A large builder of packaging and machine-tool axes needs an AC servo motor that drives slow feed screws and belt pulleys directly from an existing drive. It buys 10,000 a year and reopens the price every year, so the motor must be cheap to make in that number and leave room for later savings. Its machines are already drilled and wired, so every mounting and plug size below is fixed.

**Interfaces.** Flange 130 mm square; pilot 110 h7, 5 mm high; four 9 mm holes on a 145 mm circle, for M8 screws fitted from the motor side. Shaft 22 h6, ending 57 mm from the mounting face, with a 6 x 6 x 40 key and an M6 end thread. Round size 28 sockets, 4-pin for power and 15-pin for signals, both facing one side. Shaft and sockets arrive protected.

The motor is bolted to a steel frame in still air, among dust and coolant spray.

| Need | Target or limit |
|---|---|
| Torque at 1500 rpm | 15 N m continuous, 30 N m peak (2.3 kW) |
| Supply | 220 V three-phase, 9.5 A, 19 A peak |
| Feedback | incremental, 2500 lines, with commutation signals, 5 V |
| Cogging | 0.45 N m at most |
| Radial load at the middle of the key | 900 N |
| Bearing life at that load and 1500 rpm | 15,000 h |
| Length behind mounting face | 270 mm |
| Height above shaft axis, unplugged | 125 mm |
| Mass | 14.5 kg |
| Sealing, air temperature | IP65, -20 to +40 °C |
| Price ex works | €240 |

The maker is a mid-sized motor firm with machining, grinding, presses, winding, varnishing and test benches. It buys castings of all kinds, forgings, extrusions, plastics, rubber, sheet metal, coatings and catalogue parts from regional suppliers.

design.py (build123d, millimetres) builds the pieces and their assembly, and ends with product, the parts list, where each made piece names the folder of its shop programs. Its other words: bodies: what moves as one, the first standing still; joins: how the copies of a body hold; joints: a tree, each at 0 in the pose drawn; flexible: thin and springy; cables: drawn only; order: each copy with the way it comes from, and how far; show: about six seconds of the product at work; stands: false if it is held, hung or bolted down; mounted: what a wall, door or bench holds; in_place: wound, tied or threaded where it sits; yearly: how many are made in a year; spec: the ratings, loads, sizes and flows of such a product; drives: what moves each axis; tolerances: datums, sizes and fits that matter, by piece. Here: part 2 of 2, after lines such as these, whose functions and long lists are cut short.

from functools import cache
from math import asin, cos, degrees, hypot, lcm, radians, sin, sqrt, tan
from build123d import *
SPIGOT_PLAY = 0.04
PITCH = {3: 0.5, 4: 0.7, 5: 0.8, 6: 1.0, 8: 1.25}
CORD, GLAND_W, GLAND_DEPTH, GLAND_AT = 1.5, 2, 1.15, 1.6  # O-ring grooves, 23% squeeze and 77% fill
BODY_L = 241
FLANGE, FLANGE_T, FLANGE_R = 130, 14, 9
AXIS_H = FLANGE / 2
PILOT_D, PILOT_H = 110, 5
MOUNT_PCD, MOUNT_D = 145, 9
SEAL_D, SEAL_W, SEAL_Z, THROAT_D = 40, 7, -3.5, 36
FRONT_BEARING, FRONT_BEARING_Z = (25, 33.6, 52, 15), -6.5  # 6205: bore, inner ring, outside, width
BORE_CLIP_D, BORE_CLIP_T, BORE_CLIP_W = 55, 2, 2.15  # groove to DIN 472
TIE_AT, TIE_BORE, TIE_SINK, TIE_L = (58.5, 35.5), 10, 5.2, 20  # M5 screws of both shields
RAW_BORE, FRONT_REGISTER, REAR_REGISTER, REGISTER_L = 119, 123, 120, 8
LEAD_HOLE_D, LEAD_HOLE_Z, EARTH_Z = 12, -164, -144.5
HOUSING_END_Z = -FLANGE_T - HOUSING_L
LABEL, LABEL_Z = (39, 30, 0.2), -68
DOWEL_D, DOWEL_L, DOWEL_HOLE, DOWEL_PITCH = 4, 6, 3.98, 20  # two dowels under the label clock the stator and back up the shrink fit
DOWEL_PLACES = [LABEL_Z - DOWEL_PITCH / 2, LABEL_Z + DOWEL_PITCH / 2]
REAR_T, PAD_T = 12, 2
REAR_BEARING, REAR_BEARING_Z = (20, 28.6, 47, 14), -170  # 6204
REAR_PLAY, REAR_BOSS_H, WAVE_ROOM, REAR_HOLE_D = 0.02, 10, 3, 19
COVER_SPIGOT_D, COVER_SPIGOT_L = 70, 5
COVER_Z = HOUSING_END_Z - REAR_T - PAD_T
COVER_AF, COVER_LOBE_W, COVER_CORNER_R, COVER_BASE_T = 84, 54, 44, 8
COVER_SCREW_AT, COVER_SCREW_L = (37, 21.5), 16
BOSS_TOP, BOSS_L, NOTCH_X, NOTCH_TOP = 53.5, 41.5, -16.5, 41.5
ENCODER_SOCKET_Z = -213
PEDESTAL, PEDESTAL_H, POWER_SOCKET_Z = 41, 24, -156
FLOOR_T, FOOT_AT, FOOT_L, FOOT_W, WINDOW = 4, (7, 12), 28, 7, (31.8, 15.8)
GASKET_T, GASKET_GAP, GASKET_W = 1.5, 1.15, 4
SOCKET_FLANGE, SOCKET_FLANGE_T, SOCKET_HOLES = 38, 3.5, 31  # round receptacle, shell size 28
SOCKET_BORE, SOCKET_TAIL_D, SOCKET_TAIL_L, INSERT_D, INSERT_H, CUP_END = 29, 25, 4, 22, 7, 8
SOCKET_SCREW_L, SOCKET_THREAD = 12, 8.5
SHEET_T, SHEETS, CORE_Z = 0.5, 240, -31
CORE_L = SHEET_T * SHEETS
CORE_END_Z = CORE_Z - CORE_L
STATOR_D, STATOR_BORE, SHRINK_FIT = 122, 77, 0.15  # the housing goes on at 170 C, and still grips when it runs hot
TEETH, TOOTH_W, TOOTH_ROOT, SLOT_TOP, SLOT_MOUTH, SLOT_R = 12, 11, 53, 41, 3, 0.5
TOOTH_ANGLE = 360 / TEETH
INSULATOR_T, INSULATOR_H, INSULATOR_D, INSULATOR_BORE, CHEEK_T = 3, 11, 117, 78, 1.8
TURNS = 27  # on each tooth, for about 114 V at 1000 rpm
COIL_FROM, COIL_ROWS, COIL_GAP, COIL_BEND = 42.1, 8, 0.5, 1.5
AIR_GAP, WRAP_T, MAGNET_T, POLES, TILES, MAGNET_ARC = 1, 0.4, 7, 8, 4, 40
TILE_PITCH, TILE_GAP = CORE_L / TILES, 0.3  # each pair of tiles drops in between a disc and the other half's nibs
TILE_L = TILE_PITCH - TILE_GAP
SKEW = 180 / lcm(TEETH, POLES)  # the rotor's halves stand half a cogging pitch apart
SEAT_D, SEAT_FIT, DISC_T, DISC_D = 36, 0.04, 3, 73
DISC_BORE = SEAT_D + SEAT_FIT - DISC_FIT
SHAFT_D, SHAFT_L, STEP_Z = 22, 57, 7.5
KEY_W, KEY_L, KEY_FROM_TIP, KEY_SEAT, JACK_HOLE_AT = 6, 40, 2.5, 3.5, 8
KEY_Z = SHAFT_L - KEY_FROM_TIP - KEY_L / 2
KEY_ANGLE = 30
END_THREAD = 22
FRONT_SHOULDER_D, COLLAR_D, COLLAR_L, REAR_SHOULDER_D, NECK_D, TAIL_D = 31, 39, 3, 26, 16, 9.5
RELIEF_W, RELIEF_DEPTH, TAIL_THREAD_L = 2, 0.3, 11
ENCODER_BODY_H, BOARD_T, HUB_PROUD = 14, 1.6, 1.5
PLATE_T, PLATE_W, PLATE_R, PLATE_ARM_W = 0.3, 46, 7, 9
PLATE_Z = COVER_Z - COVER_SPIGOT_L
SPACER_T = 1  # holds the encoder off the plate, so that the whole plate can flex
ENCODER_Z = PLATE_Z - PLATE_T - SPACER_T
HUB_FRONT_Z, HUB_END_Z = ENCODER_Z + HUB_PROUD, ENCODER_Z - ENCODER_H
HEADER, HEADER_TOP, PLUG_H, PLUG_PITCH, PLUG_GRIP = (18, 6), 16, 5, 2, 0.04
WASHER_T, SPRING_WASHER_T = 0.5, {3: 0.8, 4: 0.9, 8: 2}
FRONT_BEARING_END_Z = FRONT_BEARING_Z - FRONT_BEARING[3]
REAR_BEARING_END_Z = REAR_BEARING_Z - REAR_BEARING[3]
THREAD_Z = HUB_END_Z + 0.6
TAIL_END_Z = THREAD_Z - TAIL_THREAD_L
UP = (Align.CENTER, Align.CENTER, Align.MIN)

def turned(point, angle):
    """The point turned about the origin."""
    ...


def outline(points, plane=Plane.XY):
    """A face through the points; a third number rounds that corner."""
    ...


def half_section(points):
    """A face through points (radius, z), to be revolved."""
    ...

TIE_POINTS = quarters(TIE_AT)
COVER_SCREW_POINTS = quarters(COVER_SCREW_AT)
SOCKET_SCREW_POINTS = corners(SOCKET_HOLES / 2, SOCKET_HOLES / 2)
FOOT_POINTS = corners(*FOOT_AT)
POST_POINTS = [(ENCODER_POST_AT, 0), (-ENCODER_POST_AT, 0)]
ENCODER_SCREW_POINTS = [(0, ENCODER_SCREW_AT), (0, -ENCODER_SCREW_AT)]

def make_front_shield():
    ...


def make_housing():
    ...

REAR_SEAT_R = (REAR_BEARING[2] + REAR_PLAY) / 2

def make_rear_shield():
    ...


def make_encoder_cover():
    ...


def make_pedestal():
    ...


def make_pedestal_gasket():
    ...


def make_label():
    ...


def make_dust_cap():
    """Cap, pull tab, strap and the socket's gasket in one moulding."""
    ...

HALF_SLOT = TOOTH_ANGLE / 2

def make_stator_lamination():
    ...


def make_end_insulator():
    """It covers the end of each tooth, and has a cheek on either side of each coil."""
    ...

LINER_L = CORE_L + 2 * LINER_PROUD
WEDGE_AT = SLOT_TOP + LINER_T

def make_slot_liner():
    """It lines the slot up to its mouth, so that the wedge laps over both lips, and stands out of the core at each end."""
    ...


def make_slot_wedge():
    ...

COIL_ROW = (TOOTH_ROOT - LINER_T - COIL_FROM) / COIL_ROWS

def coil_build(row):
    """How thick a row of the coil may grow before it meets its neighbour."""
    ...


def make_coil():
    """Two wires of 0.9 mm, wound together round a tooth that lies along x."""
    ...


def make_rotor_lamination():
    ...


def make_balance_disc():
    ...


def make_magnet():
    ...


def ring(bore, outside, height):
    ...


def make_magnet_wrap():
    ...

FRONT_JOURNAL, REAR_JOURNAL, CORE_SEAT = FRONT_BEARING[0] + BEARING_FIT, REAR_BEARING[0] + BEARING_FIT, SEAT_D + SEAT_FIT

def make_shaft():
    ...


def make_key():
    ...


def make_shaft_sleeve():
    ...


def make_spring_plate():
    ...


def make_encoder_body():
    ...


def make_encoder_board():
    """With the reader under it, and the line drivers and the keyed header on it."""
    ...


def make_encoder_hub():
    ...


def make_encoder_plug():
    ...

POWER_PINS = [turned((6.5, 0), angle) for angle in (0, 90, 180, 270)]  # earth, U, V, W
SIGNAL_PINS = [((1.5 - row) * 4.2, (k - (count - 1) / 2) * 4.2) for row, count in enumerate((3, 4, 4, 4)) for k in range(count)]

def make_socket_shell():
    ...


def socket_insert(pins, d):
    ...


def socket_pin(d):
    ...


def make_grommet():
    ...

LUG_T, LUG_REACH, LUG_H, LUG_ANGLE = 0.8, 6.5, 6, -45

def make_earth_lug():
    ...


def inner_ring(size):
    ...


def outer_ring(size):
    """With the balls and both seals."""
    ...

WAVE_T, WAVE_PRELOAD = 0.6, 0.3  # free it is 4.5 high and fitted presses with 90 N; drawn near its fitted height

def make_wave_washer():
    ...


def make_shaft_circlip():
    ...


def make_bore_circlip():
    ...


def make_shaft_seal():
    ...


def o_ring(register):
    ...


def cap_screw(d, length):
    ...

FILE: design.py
def pan_screw(d, length):
    head, height = {3: (5.6, 2.4), 4: (8, 3.1)}[d]
    with BuildPart() as screw:
        revolve(half_section([(0, height), (head / 2, height, 0.58 * height), (head / 2, 0), (d / 2, 0), (d / 2, 0.12 * d - length), (0.38 * d, -length), (0, -length)]), Axis.Z)
        for angle in (0, 90):
            recess = outline([(-d / 2, height), (d / 2, height), (d / 8, 0.4 * height), (-d / 8, 0.4 * height)], Plane.XZ)
            extrude(Rot(0, 0, angle) * recess, d / 9, both=True, mode=Mode.SUBTRACT)
    return screw.part


def spring_washer(d):
    with BuildPart() as washer:
        Cylinder({3: 6.2, 4: 7.6, 8: 12.7}[d] / 2, SPRING_WASHER_T[d], align=UP)
        Hole(d / 2 + 0.05)
        Box(2 * d, 0.3, SPRING_WASHER_T[d], align=(Align.MIN, Align.CENTER, Align.MIN), mode=Mode.SUBTRACT)
    return washer.part


def make_dowel():
    with BuildPart() as dowel:
        Cylinder(DOWEL_D / 2, DOWEL_L, align=UP)
        chamfer(dowel.edges().filter_by(GeomType.CIRCLE), 0.4)
    return dowel.part


def make_encoder_nut():
    with BuildPart() as nut:
        with BuildSketch():
            RegularPolygon(6.5, 6, major_radius=False)
            Circle(4, mode=Mode.SUBTRACT)
        extrude(amount=6.8)
    return nut.part


# Places in the product: the axis lies along +x, the sockets point up
MOTOR = Plane((0, 0, AXIS_H), x_dir=(0, 1, 0), z_dir=(1, 0, 0)).location
ROTOR = MOTOR * Rot(0, 0, KEY_ANGLE)
BACKWARD = Rot(0, 180, 0)
ON_TOP = Pos(POWER_SOCKET_Z, 0, FLANGE)
SOCKET_SEATS = [ON_TOP * Pos(0, 0, PEDESTAL_H), Pos(ENCODER_SOCKET_Z, 0, AXIS_H + BOSS_TOP)]
POWER_SOCKET, ENCODER_SOCKET = SOCKETS = [seat * Pos(0, 0, GASKET_GAP) for seat in SOCKET_SEATS]
GASKET_SINK = Pos(0, 0, (GASKET_GAP - GASKET_T) / 2)
PLUG_Z = ENCODER_Z - ENCODER_BODY_H - BOARD_T - HEADER[1] / 2
GLAND_MID = GLAND_AT + GLAND_W / 2


def along(z, frame=MOTOR):
    return frame * Pos(0, 0, z)


def rotor_sheet_place(k):
    """The rear half of the core is turned over, which skews its poles against the front half's."""
    return along(CORE_Z - (k + 1) * SHEET_T, ROTOR) if k < SHEETS / 2 else along(CORE_Z - k * SHEET_T, ROTOR) * BACKWARD


def pole_angle(pole, tile):
    return pole * 360 / POLES + (SKEW if tile >= TILES / 2 else -SKEW) / 2


def socket_screws(lift):
    return [socket * Pos(x, y, SOCKET_FLANGE_T + lift) for socket in SOCKETS for x, y in SOCKET_SCREW_POINTS]


def rearward(points, z):
    return [MOTOR * Pos(x, y, z) * BACKWARD for x, y in points]


if __name__ == "__main__":
    stator_sheet, rotor_sheet, insulator, liner, wedge, coil = make_stator_lamination(), make_rotor_lamination(), make_end_insulator(), make_slot_liner(), make_slot_wedge(), make_coil()
    magnet, disc, dust_cap, shell = make_magnet(), make_balance_disc(), make_dust_cap(), make_socket_shell()
    power_pin, signal_pin = socket_pin(3), socket_pin(1.5)
    shield_screw, foot_screw, socket_screw, cover_screw, plate_screw = cap_screw(5, TIE_L), cap_screw(3, 8), pan_screw(3, SOCKET_SCREW_L), pan_screw(4, COVER_SCREW_L), pan_screw(3, 6)
    dowel, spacer = make_dowel(), ring(3, 6, SPACER_T)
    washer, small_spring, large_spring = ring(3.2, 7, WASHER_T), spring_washer(3), spring_washer(4)
    slots = [MOTOR * Rot(0, 0, HALF_SLOT + k * TOOTH_ANGLE) for k in range(TEETH)]
    core_middle = CORE_Z - CORE_L / 2
    assembly = Compound(children=[
        MOTOR * make_housing(),  # Housing-1
        *[Pos(z, 0, FLANGE - DOWEL_L) * dowel for z in DOWEL_PLACES],  # Stator dowel
        MOTOR * make_front_shield(),  # Front shield-1
        along(HOUSING_END_Z) * make_rear_shield(),  # Rear shield-1
        along(COVER_Z) * make_encoder_cover(),  # Encoder cover-1
        *[along(CORE_END_Z + k * SHEET_T) * stator_sheet for k in range(SHEETS)],  # Stator lamination
        along(CORE_Z) * insulator,  # End insulator-1
        along(CORE_END_Z) * BACKWARD * insulator,  # End insulator-2
        *[along(core_middle - LINER_L / 2, slot) * liner for slot in slots],  # Slot liner
        *[slot * Pos(WEDGE_AT, 0, core_middle) * Rot(0, 90, 0) * wedge for slot in slots],  # Slot wedge
        *[along(core_middle) * Rot(0, 0, k * TOOTH_ANGLE) * coil for k in range(TEETH)],  # Stator coil
        ROTOR * make_shaft(),  # Shaft-1
        *[rotor_sheet_place(k) * rotor_sheet for k in range(SHEETS)],  # Rotor lamination
        *[along(CORE_END_Z + TILE_GAP / 2 + t * TILE_PITCH, ROTOR) * Rot(0, 0, pole_angle(k, t)) * magnet for k in range(POLES) for t in range(TILES)],  # Rotor magnet
        along(CORE_END_Z, ROTOR) * make_magnet_wrap(),  # Magnet wrap-1
        *[along(z, ROTOR) * disc for z in (CORE_Z, CORE_END_Z - DISC_T)],  # Balance disc
        ROTOR * Plane((0, SHAFT_D / 2 - KEY_SEAT, KEY_Z), x_dir=(0, 0, 1), z_dir=(0, 1, 0)).location * make_key(),  # Key-1
        along(SHAFT_L, ROTOR) * make_shaft_sleeve(),  # Shaft sleeve-1
        along(FRONT_BEARING_END_Z) * inner_ring(FRONT_BEARING),  # Front bearing inner ring-1
        along(FRONT_BEARING_END_Z) * outer_ring(FRONT_BEARING),  # Front bearing outer ring-1
        along(REAR_BEARING_END_Z) * inner_ring(REAR_BEARING),  # Rear bearing inner ring-1
        along(REAR_BEARING_END_Z) * outer_ring(REAR_BEARING),  # Rear bearing outer ring-1
        along(FRONT_BEARING_Z, ROTOR) * make_shaft_circlip(),  # Shaft circlip-1
        along(FRONT_BEARING_END_Z - BORE_CLIP_T) * make_bore_circlip(),  # Bore circlip-1
        along(REAR_BEARING_END_Z - WAVE_ROOM - WAVE_PRELOAD / 2) * make_wave_washer(),  # Wave washer-1
        along(SEAL_Z) * make_shaft_seal(),  # Shaft seal-1
        along(-FLANGE_T - GLAND_MID) * o_ring(FRONT_REGISTER),  # Front O-ring-1
        along(HOUSING_END_Z + GLAND_MID) * o_ring(REAR_REGISTER),  # Rear O-ring-1
        along(COVER_Z - GLAND_MID) * o_ring(COVER_SPIGOT_D),  # Cover O-ring-1
        *[MOTOR * Pos(x, y, -TIE_SINK) * shield_screw for x, y in TIE_POINTS],  # Shield screw, thread lock
        *[place * shield_screw for place in rearward(TIE_POINTS, HOUSING_END_Z - REAR_T + TIE_SINK)],  # Shield screw, thread lock
        along(PLATE_Z - PLATE_T) * make_spring_plate(),  # Spring plate-1
        *[MOTOR * Pos(x, y, ENCODER_Z) * spacer for x, y in ENCODER_SCREW_POINTS],  # Encoder spacer
        along(ENCODER_Z) * make_encoder_body(),  # Encoder body-1
        along(ENCODER_Z - ENCODER_BODY_H) * make_encoder_board(),  # Encoder board-1
        along(HUB_FRONT_Z) * make_encoder_hub(),  # Encoder hub-1
        Pos(PLUG_Z, 0, AXIS_H + HEADER_TOP) * make_encoder_plug(),  # Encoder plug-1
        *[MOTOR * Pos(x, y, PLATE_Z) * plate_screw for x, y in ENCODER_SCREW_POINTS],  # Plate screw, thread lock
        *[place * plate_screw for place in rearward(POST_POINTS, PLATE_Z - PLATE_T)],  # Plate screw, thread lock
        along(HUB_END_Z) * BACKWARD * spring_washer(8),  # Encoder lock washer-1
        along(HUB_END_Z - SPRING_WASHER_T[8]) * BACKWARD * make_encoder_nut(),  # Encoder nut-1
        *[place * large_spring for place in rearward(COVER_SCREW_POINTS, COVER_Z - COVER_BASE_T)],  # Spring washer M4
        *[place * cover_screw for place in rearward(COVER_SCREW_POINTS, COVER_Z - COVER_BASE_T - SPRING_WASHER_T[4])],  # Cover screw
        Pos(LEAD_HOLE_Z, 0, FLANGE) * make_grommet(),  # Lead grommet-1
        ON_TOP * GASKET_SINK * make_pedestal_gasket(),  # Pedestal gasket-1
        ON_TOP * make_pedestal(),  # Pedestal-1
        *[ON_TOP * Pos(x, y, FLOOR_T) * foot_screw for x, y in FOOT_POINTS],  # Pedestal screw, thread lock
        Pos(EARTH_Z, 0, FLANGE) * Rot(0, 0, LUG_ANGLE) * make_earth_lug(),  # Earth lug-1
        Pos(EARTH_Z, 0, FLANGE + LUG_T) * large_spring,  # Spring washer M4-5
        Pos(EARTH_Z, 0, FLANGE + LUG_T + SPRING_WASHER_T[4]) * pan_screw(4, 6),  # Earth screw-1
        POWER_SOCKET * shell,  # Power socket shell-1
        POWER_SOCKET * socket_insert(POWER_PINS, 3),  # Power socket insert-1
        *[POWER_SOCKET * Pos(x, y) * power_pin for x, y in POWER_PINS],  # Power socket pin
        ENCODER_SOCKET * shell,  # Encoder socket shell-1
        ENCODER_SOCKET * socket_insert(SIGNAL_PINS, 1.5),  # Encoder socket insert-1
        *[ENCODER_SOCKET * Pos(x, y) * signal_pin for x, y in SIGNAL_PINS],  # Encoder socket pin
        *[place * washer for place in socket_screws(0)],  # Washer M3
        *[place * small_spring for place in socket_screws(WASHER_T)],  # Spring washer M3
        *[place * socket_screw for place in socket_screws(WASHER_T + SPRING_WASHER_T[3])],  # Socket screw
        *[seat * GASKET_SINK * dust_cap for seat in SOCKET_SEATS],  # Dust cap
        Pos(LABEL_Z, 0, FLANGE) * make_label(),  # Rating label-1
    ])


def names(piece, last, first=1):
    return [f"{piece}-{k}" for k in range(first, last + 1)]


def point(r, angle, z):
    """A place round the axis, in the product's frame."""
    x, y = turned((r, 0), angle)
    return [z, x, AXIS_H + y]


def way(radial, round_about, axial, angle):
    x, y = turned((radial, round_about), angle)
    return [axial, x, y]


def cable(d, finish, *stations):
    return {"d": d, "finish": finish, "through": [["frame", list(at), list(direction)] for at, direction in stations]}


def coil_end(r):
    """z of the coils' rear face at that radius."""
    return CORE_END_Z - INSULATOR_T - coil_build(int((r - COIL_FROM) / COIL_ROW))


LINK_D, LEAD_D, WIRE_D, LINK_Z = 1.6, 2.4, 0.9, -166.5


def coil_link(r, start, end):
    """An enamelled wire behind the coils, from one tooth to another."""
    ramp, count = degrees(7 / r), max(round((end - start) / 25), 1)
    arc = [start + 3 + ramp + k * (end - start - 6 - 2 * ramp) / count for k in range(count + 1)] if end - start > TOOTH_ANGLE else [(start + end) / 2]
    return cable(LINK_D, "copper", (point(r, start + 3, coil_end(r)), [-1, 0, 0]), *((point(r, a, LINK_Z), way(0, 1, 0, a)) for a in arc), (point(r, end - 3, coil_end(r)), [1, 0, 0]))


def pin_end(socket, pin):
    return list((socket * Pos(*pin, -CUP_END)).position)


PHASES = [(300, 51, 48), (270, 47.3, 45), (240, 43.6, 42)]  # U, V, W: the first coil's angle, the radius of the links, and that of the lead
LEAD_PLACES = (LEAD_D, 0, -LEAD_D)  # side by side in the grommet
LEAD_START_R, LOOP_Z, OUTLET_ANGLE = 51, -173, 432
EARTH_LOOP_R, EARTH_LOOP = 13, [(120, 15.5), (190, 14.5), (255, 11)]  # angle and height
FOLD_R, FOLD_H, FOLD_REAR, FOLD_FRONT = 3.7, 25.5, -223.5, -202.8
FRONT, REAR, ABOVE = [1, 0, 0], [-1, 0, 0], [0, 0, 1]


def phase_lead(finish, first, r, place, pin):
    """It runs loosely round the rear bearing's boss, with slack to lift the socket out for soldering."""
    start = first + 18
    arc = [start + k * (OUTLET_ANGLE - start) / 4 for k in range(5)]
    return cable(LEAD_D, finish, (point(LEAD_START_R, first - 3, coil_end(LEAD_START_R)), REAR), *((point(r, a, LOOP_Z), way(0, 1, 0, a)) for a in arc),
                 ([LEAD_HOLE_Z - 2.2, place, FLANGE - 5], [0.2, 0, 1]), (pin_end(POWER_SOCKET, pin), ABOVE))


def earth_lead():
    """One turn round the other leads in the pedestal, so that it is the last to come taut."""
    x, y = turned((-LUG_REACH, 0), LUG_ANGLE)
    loop = [((ON_TOP * Pos(*turned((EARTH_LOOP_R, 0), a), height)).position, [*turned((0, 1), a), 0]) for a, height in EARTH_LOOP]
    return cable(LEAD_D, "green plastic", ([EARTH_Z + x, y, FLANGE + LUG_H], ABOVE), *loop, (pin_end(POWER_SOCKET, POWER_PINS[0]), [0, 1.5, 1]))


def signal_wire(finish, layer, y, pin):
    """Folded twice under the socket, so that the cover can be drawn back far enough to reach the plug."""
    lift, level = layer * (WIRE_D + 0.2) / 2, AXIS_H + FOLD_H
    fold = [(PLUG_Z + layer * PLUG_PITCH / 2, AXIS_H + HEADER_TOP + PLUG_H, ABOVE), (FOLD_REAR, level + lift, REAR), (FOLD_REAR - FOLD_R + lift, level + FOLD_R, ABOVE),
            (FOLD_REAR, level + 2 * FOLD_R - lift, FRONT), (FOLD_FRONT, level + 2 * FOLD_R - lift, FRONT), (FOLD_FRONT + FOLD_R + lift, level + 3 * FOLD_R, ABOVE),
            (FOLD_FRONT, level + 4 * FOLD_R + lift, REAR)]
    return cable(WIRE_D, finish, *(([x, y, z], heading) for x, z, heading in fold), (pin_end(ENCODER_SOCKET, pin), ABOVE))


windings = [coil_link(r, first + 90 * k, first + 90 * (k + 1)) for first, r, _ in PHASES for k in range(3)]
star_point = [coil_link(PHASES[-1][1], first + 270, first + 270 + TOOTH_ANGLE) for first, _, _ in PHASES[1:]]
leads = [*(phase_lead(f"{colour} plastic", first, r, place, pin) for colour, (first, _, r), place, pin in zip(("red", "yellow", "blue"), PHASES, LEAD_PLACES, POWER_PINS[1:])), earth_lead()]
WIRE_COLOURS = ["grey", "red", "black", "blue", "orange", "yellow", "brown", "white"]
harness = [signal_wire(f"{WIRE_COLOURS[k]} plastic", layer, (k - 3.5) * PLUG_PITCH, pin)
           for layer, pins in ((1, SIGNAL_PINS[:7]), (-1, SIGNAL_PINS[7:])) for k, pin in enumerate(sorted(pins, key=lambda p: p[1]))]

stator_sheets, rotor_sheets, magnets = names("Stator lamination", SHEETS), names("Rotor lamination", SHEETS), names("Rotor magnet", POLES * TILES)
BLACK = "#161618 paint"
ENCODER = "incremental encoder 2500 lines with commutation tracks, 5 V 0.2 A, line driver"
POWER_RECEPTACLE, SIGNAL_RECEPTACLE = "round flange socket, size 28, 4 pins 25 A 500 V", "round flange socket, size 28, 15 pins 5 A"


def put(copies, direction, travel, **more):
    return {"put": [copies] if isinstance(copies, str) else copies, "from": direction, "travel": travel, **more}


def socket_steps(k, parts):
    cap, screws = f"Dust cap-{k}", (4 * k, 4 * k - 3)
    aside = {"aside": {cap: [0, -60, 30]}}
    return [put(cap, ABOVE, 30), put(parts, ABOVE, 30, **aside),
            *(put(names(piece, *screws), ABOVE, 30, **aside) for piece in ("Washer M3", "Spring washer M3", "Socket screw"))]


product = {
    "name": "AC servo motor, 130 mm flange, 2.3 kW",
    "yearly": 10000,
    "pieces": {
        "Housing": {"folder": "housing", "material": "aluminium 6063-T6", "finish": "black anodised"},
        "Front shield": {"folder": "front_shield", "material": "aluminium A356", "finish": BLACK},  # its mounting face and pilot are bare metal
        "Rear shield": {"folder": "rear_shield", "material": "aluminium A356", "finish": BLACK},
        "Encoder cover": {"folder": "encoder_cover", "material": "aluminium A380", "finish": BLACK},
        "Pedestal": {"folder": "pedestal", "material": "aluminium A380", "finish": BLACK},
        "Shaft": {"folder": "shaft", "material": "steel C45", "finish": "steel",
                  "threads": [{"male": True, "d": 8, "pitch": PITCH[8], "from": [0, 0, THREAD_Z - RELIEF_W], "to": [0, 0, TAIL_END_Z]},
                              {"male": False, "d": 6, "pitch": PITCH[6], "from": [0, 0, SHAFT_L], "to": [0, 0, SHAFT_L - END_THREAD]}]},
        "Stator lamination": {"folder": "stator_lamination", "material": "electrical steel M400-50A", "finish": "steel"},
        "Rotor lamination": {"folder": "rotor_lamination", "material": "electrical steel M400-50A", "finish": "steel"},
        "End insulator": {"folder": "end_insulator", "material": "PA6-GF30 V0", "finish": "#d9cf9a plastic"},
        "Slot wedge": {"folder": "slot_wedge", "material": "PET", "finish": "#eee8d5 plastic"},
        "Balance disc": {"folder": "balance_disc", "material": "stainless steel 304", "finish": "stainless steel"},
        "Spring plate": {"folder": "spring_plate", "material": "stainless spring steel 301", "finish": "stainless steel"},
        "Pedestal gasket": {"folder": "pedestal_gasket", "material": "rubber NBR", "finish": "black rubber"},
        "Dust cap": {"folder": "dust_cap", "material": "rubber NBR", "finish": "black rubber"},
        "Shaft sleeve": {"folder": "shaft_sleeve", "material": "TPE", "finish": "clear"},
        "Rating label": {"folder": "rating_label", "material": "PET", "finish": "white plastic"},
        "Stator dowel": {"bought": f"ISO2338 {DOWEL_D}x{DOWEL_L}"},
        "Stator coil": {"bought": f"enamelled copper wire 2 x 0.9 mm, class F, {TURNS} turns", "material": "copper", "finish": "copper", "grams": 92},
        "Slot liner": {"bought": "creased slot liner, aramid paper 0.25, class F", "material": "aramid paper", "finish": "#eee8d5 plastic", "grams": 1.4},
        "Rotor magnet": {"bought": f"NdFeB arc magnet N38SH, {TILE_L:g} x {MAGNET_T}, nickel plated", "material": "NdFeB", "finish": "nickel", "grams": 37},
        "Magnet wrap": {"bought": "glass banding tape in epoxy, three layers", "material": "glass tape", "finish": "#c9b56a plastic", "grams": 21},
        "Key": {"bought": "parallel key DIN 6885 A 6 x 6 x 40 with jack hole", "material": "steel C45", "finish": "steel", "grams": 11},
        "Front bearing inner ring": {"bought": "BEARING 6205"},  # both bearings are 2RS, greased for life
        "Front bearing outer ring": {"bought": "BEARING 6205"},
        "Rear bearing inner ring": {"bought": "BEARING 6204"},
        "Rear bearing outer ring": {"bought": "BEARING 6204"},
        "Shaft circlip": {"bought": "circlip DIN 471 25 x 1.2", "material": "spring steel", "finish": "blackened steel", "grams": 2, "flexible": True},
        "Bore circlip": {"bought": "circlip DIN 472 52 x 2", "material": "spring steel", "finish": "blackened steel", "grams": 8, "flexible": True},
        "Wave washer": {"bought": "wave spring washer 40 x 46.5 x 0.6, free height 4.5, for bearing 6204", "material": "spring steel", "finish": "blackened steel", "grams": 2, "flexible": True},
        "Shaft seal": {"bought": "radial shaft seal DIN 3760 AS 25 x 40 x 7", "material": "rubber NBR", "finish": "black rubber", "grams": 8},
        "Front O-ring": {"bought": "ORING 120x1.5"},  # all three are of NBR, and stretched by 0.7 onto their grooves
        "Rear O-ring": {"bought": "ORING 117x1.5"},
        "Cover O-ring": {"bought": "ORING 67x1.5"},
        "Encoder body": {"bought": ENCODER, "material": "aluminium", "finish": "aluminium", "grams": 24,
                         "threads": [{"male": False, "d": 3, "pitch": PITCH[3], "from": [x, y, 0], "to": [x, y, -7]} for x, y in ENCODER_SCREW_POINTS]},
        "Encoder board": {"bought": ENCODER, "material": "FR4", "finish": "#1d7a3c plastic", "grams": 5},
        "Encoder hub": {"bought": ENCODER, "material": "brass", "finish": "brass", "grams": 16},
        "Encoder plug": {"bought": "keyed crimp plug 2 x 8 ways, 2 mm pitch", "material": "PA6", "finish": "white plastic", "grams": 1},
        "Encoder lock washer": {"bought": "spring washer DIN 7980 8", "material": "spring steel", "finish": "zinc steel", "grams": 1},
        "Encoder spacer": {"bought": "shim ring DIN 988 3 x 6 x 1", "material": "steel", "finish": "steel", "grams": 0.2},
        "Encoder nut": {"bought": "ISO4032 M8"},
        "Power socket shell": {"bought": POWER_RECEPTACLE, "material": "zinc", "finish": BLACK, "grams": 50},
        "Power socket insert": {"bought": POWER_RECEPTACLE, "material": "PBT-GF30 V0", "finish": "black plastic", "grams": 6},
        "Power socket pin": {"bought": POWER_RECEPTACLE, "material": "brass", "finish": "gold", "grams": 1.5},
        "Encoder socket shell": {"bought": SIGNAL_RECEPTACLE, "material": "zinc", "finish": BLACK, "grams": 50},
        "Encoder socket insert": {"bought": SIGNAL_RECEPTACLE, "material": "PBT-GF30 V0", "finish": "black plastic", "grams": 6},
        "Encoder socket pin": {"bought": SIGNAL_RECEPTACLE, "material": "brass", "finish": "gold", "grams": 0.4},
        "Lead grommet": {"bought": "grommet for a hole of 12 in a wall of 5", "material": "rubber NBR", "finish": "black rubber", "grams": 0.5},
        "Earth lug": {"bought": "ring terminal M4 for 1.5 mm2, bent 90 degrees", "material": "copper", "finish": "tin", "grams": 1},
        "Earth screw": {"bought": "ISO7045 M4x6"},
        "Shield screw, thread lock": {"bought": f"ISO4762 M5x{TIE_L}", "finish": "zinc steel"},
        "Pedestal screw, thread lock": {"bought": "ISO4762 M3x8"},
        "Plate screw, thread lock": {"bought": "ISO7045 M3x6"},
        "Cover screw": {"bought": f"ISO7045 M4x{COVER_SCREW_L}"},
        "Socket screw": {"bought": f"ISO7045 M3x{SOCKET_SCREW_L}"},
        "Washer M3": {"bought": "ISO7089 M3"},
        "Spring washer M3": {"bought": "spring washer DIN 127 3", "material": "spring steel", "finish": "zinc steel", "grams": 0.1},
        "Spring washer M4": {"bought": "spring washer DIN 127 4", "material": "spring steel", "finish": "zinc steel", "grams": 0.2},
    },
    "bodies": {
        "frame": ["Housing-1"],
        "rotor": ["Shaft-1", *rotor_sheets, *magnets, "Magnet wrap-1", *names("Balance disc", 2), "Key-1", "Shaft sleeve-1", "Front bearing inner ring-1",
                  "Rear bearing inner ring-1", "Shaft circlip-1", "Encoder hub-1", "Encoder lock washer-1", "Encoder nut-1"],
    },
    "joins": [
        *([sheet, "Housing-1", "press"] for sheet in stator_sheets),
        *([sheet, "Shaft-1", "press"] for sheet in rotor_sheets),
        ["Shaft sleeve-1", "Shaft-1", "press"],
        *([name, "Shaft-1", "press"] for name in (*names("Balance disc", 2), "Key-1", "Front bearing inner ring-1", "Rear bearing inner ring-1")),
        *([name, "Magnet wrap-1", "glue"] for name in magnets),
        *([name, rotor_sheets[SHEETS - 1 - (k % TILES) * SHEETS // TILES - SHEETS // TILES // 2], "glue"] for k, name in enumerate(magnets)),
        ["End insulator-1", stator_sheets[-1], "glue"], ["End insulator-2", stator_sheets[0], "glue"],  # the stator's glue is its varnish
        *([f"Stator coil-{k}", name, "glue"] for k in range(1, TEETH + 1) for name in ("End insulator-1", "End insulator-2", f"Slot liner-{k}")),
        *([f"Slot wedge-{k}", f"Stator coil-{k}", "glue"] for k in range(1, TEETH + 1)),
        ["Shaft circlip-1", "Shaft-1", "snap"], ["Bore circlip-1", "Front shield-1", "snap"], ["Shaft seal-1", "Front shield-1", "press"],
        *([dowel, "Housing-1", "press"] for dowel in names("Stator dowel", 2)),
        ["Lead grommet-1", "Housing-1", "press"], ["Encoder plug-1", "Encoder board-1", "press"], ["Rating label-1", "Housing-1", "glue"],
    ],
    "joints": [{"name": "shaft", "type": "hinge", "on": "frame", "moves": "rotor", "at": [FRONT_BEARING_Z, 0, AXIS_H], "axis": [1, 0, 0]}],
    "drives": [{"joint": "shaft", "by": ["Stator coil-2", "Rotor magnet-1"], "rated": 15, "peak": 30, "speed": 9000, "brake": False}],
    # Supply rails, both from the drive in its own cabinet, which also holds the fuses, the overload protection and the stop circuit:
    #   220 V three-phase, 9.5 A (19 A peak): power socket pins 2, 3, 4, leads U, V, W of 1.5 mm2, four coils in series in each phase, star point
    #   earth: power socket pin 1, green lead, lug on the housing
    #   5 V, 0.2 A: encoder socket pins 2 and 3, harness, keyed plug on the encoder's board; A, B, Z, U, V, W return as pairs on pins 4 to 15, shield on pin 1
    "cables": [*leads, *windings, *star_point, *harness],

    "order": [
        {"group": "stator", "steps": [
            {"put": [stator_sheets[0]]}, *(put(sheet, FRONT, 5) for sheet in stator_sheets[1:]),
            put("End insulator-1", FRONT, 15), put("End insulator-2", REAR, 15), put(names("Slot liner", TEETH), FRONT, 135),
            {"put": names("Stator coil", TEETH), "in_place": "wound"}, put(names("Slot wedge", TEETH), FRONT, 135)]},
        {"group": "rotor", "steps": [
            {"put": ["Shaft-1"]}, put("Balance disc-1", REAR, 205), *(put(sheet, REAR, 205) for sheet in rotor_sheets), put("Balance disc-2", REAR, 85),
            *(put(name, way(1, 0, 0, KEY_ANGLE + pole_angle(*divmod(k, TILES))), 15) for k, name in enumerate(magnets)),
            {"put": ["Magnet wrap-1"], "in_place": "wound"},
            put(["Rear bearing inner ring-1", "Rear bearing outer ring-1"], REAR, 65)]},
        {"group": "drive end", "steps": [
            {"put": ["Front shield-1"]}, put(["Front bearing inner ring-1", "Front bearing outer ring-1"], REAR, 25), put("Bore circlip-1", REAR, 10),
            put("Front O-ring-1", REAR, 15), put("@rotor", REAR, 90), put("Shaft circlip-1", FRONT, 70), put("Shaft seal-1", FRONT, 65)]},
        {"group": "rear end", "steps": [
            {"put": ["Rear shield-1"]}, put("Wave washer-1", FRONT, 25), put("Rear O-ring-1", FRONT, 15), put("Cover O-ring-1", REAR, 10)]},
        {"group": "encoder", "steps": [
            {"put": ["Encoder body-1", "Encoder board-1", "Encoder hub-1"]}, put(names("Encoder spacer", 2), FRONT, 5),
            put("Spring plate-1", FRONT, 10), put(names("Plate screw, thread lock", 2), FRONT, 12)]},
        {"group": "cover", "steps": [
            {"put": ["Encoder cover-1"]}, *socket_steps(2, ["Encoder socket shell-1", "Encoder socket insert-1", *names("Encoder socket pin", 15)])]},
        {"put": ["Housing-1"]}, put(names("Stator dowel", 2), ABOVE, 10), put("@stator", FRONT, 155), put("Lead grommet-1", ABOVE, 10),
        put("Pedestal gasket-1", ABOVE, 10), put("Pedestal-1", ABOVE, 10), put(names("Pedestal screw, thread lock", 4), ABOVE, 35),
        put("Earth lug-1", ABOVE, 30), put("Spring washer M4-5", ABOVE, 30), put("Earth screw-1", ABOVE, 35),
        *socket_steps(1, ["Power socket shell-1", "Power socket insert-1", *names("Power socket pin", 4)]),
        put("@drive end", FRONT, 220), put(names("Shield screw, thread lock", 4), FRONT, 30),
        put("@rear end", REAR, 70), put(names("Shield screw, thread lock", 8, 5), REAR, 30),
        put("@encoder", REAR, 40), put(names("Plate screw, thread lock", 4, 3), REAR, 40),
        put("Encoder lock washer-1", REAR, 15), put("Encoder nut-1", REAR, 15),  # tightened once the encoder is aligned to the poles
        put("Encoder plug-1", ABOVE, 10), put("@cover", REAR, 50), put(names("Spring washer M4", 4), REAR, 45), put(names("Cover screw", 4), REAR, 60),
        put("Key-1", way(0, 1, 0, KEY_ANGLE), 10), put("Shaft sleeve-1", FRONT, 55), put("Rating label-1", ABOVE, 5),
    ],
    "show": [{"move": {"shaft": 90}, "seconds": 0.7}, {"move": {"shaft": 180}, "seconds": 0.7}, {"move": {"shaft": 1260}, "seconds": 2.6, "steady": True},
             {"move": {"shaft": 0}, "seconds": 2}],
    "tolerances": {
        "Shaft": {"general": "ISO 2768-mK", "datums": [[FRONT_JOURNAL / 2, 0, FRONT_BEARING_Z - 5], [REAR_JOURNAL / 2, 0, REAR_BEARING_Z - 5]], "features": [
            {"at": [SHAFT_D / 2, 0, KEY_Z], "size": "h6", "position": 0.02, "ra": 0.8},
            {"at": [FRONT_JOURNAL / 2, 0, FRONT_BEARING_Z - 5], "size": "h5", "ra": 0.4},
            {"at": [REAR_JOURNAL / 2, 0, REAR_BEARING_Z - 5], "size": "h5", "ra": 0.4},
            {"at": [CORE_SEAT / 2, 0, CORE_Z - CORE_L / 2], "size": "js6", "position": 0.02, "ra": 0.8},
            {"at": [TAIL_D / 2, 0, HUB_FRONT_Z - 10], "size": "h6", "position": 0.02, "ra": 0.8}]},
        "Front shield": {"general": "ISO 2768-mK", "datums": [[AXIS_H - 5, 0, 0], [PILOT_D / 2, 0, PILOT_H / 2]], "features": [
            {"at": [PILOT_D / 2, 0, PILOT_H / 2], "size": "h7", "ra": 1.6},
            {"at": [FRONT_BEARING[2] / 2, 0, FRONT_BEARING_Z - 5], "size": "JS7", "position": 0.03, "ra": 1.6},
            {"at": [(FRONT_REGISTER - SPIGOT_PLAY) / 2, 0, -FLANGE_T - 5], "size": "h7", "position": 0.03}]},
        "Rear shield": {"general": "ISO 2768-mK", "datums": [[AXIS_H - 2, 0, 0], [(REAR_REGISTER - SPIGOT_PLAY) / 2, 0, 5]], "features": [
            {"at": [(REAR_REGISTER - SPIGOT_PLAY) / 2, 0, 5], "size": "h7"},
            {"at": [REAR_SEAT_R, 0, 0], "size": "JS7", "position": 0.03, "ra": 1.6}]},
        "Housing": {"general": "ISO 2768-mK", "datums": [[AXIS_H - 1.5, 0, -FLANGE_T], [FRONT_REGISTER / 2, 0, -FLANGE_T - 5]], "features": [
            {"at": [FRONT_REGISTER / 2, 0, -FLANGE_T - 5], "size": "H7"},
            {"at": [STATOR_D / 2, 0, CORE_Z - CORE_L / 2], "size": "h7", "position": 0.03, "ra": 1.6},
            {"at": [REAR_REGISTER / 2, 0, HOUSING_END_Z + 5], "size": "H7", "position": 0.04}]},
        "Balance disc": {"general": "ISO 2768-mK", "features": [{"at": [DISC_BORE / 2, 0, 1], "size": "JS7"}]},
    },
    "stands": False,
    "mounted": ["Front shield-1"],
    "spec": {"grams": 12600, "size": [BODY_L + SHAFT_L, FLANGE, None], "volts": 220, "watts": 2300, "ip": 65, "rpm": 1500, "celsius": [-20, 40],
             "mates": [["Front shield-1", f"PCD {MOUNT_PCD}"], ["Shaft-1", "M6"]],
             "loads": [{"joint": "shaft", "newton_metres": 30}, {"on": "Shaft-1", "newtons": 900, "way": [0, 0, -1], "at": [KEY_Z, 0, AXIS_H]}]},
}
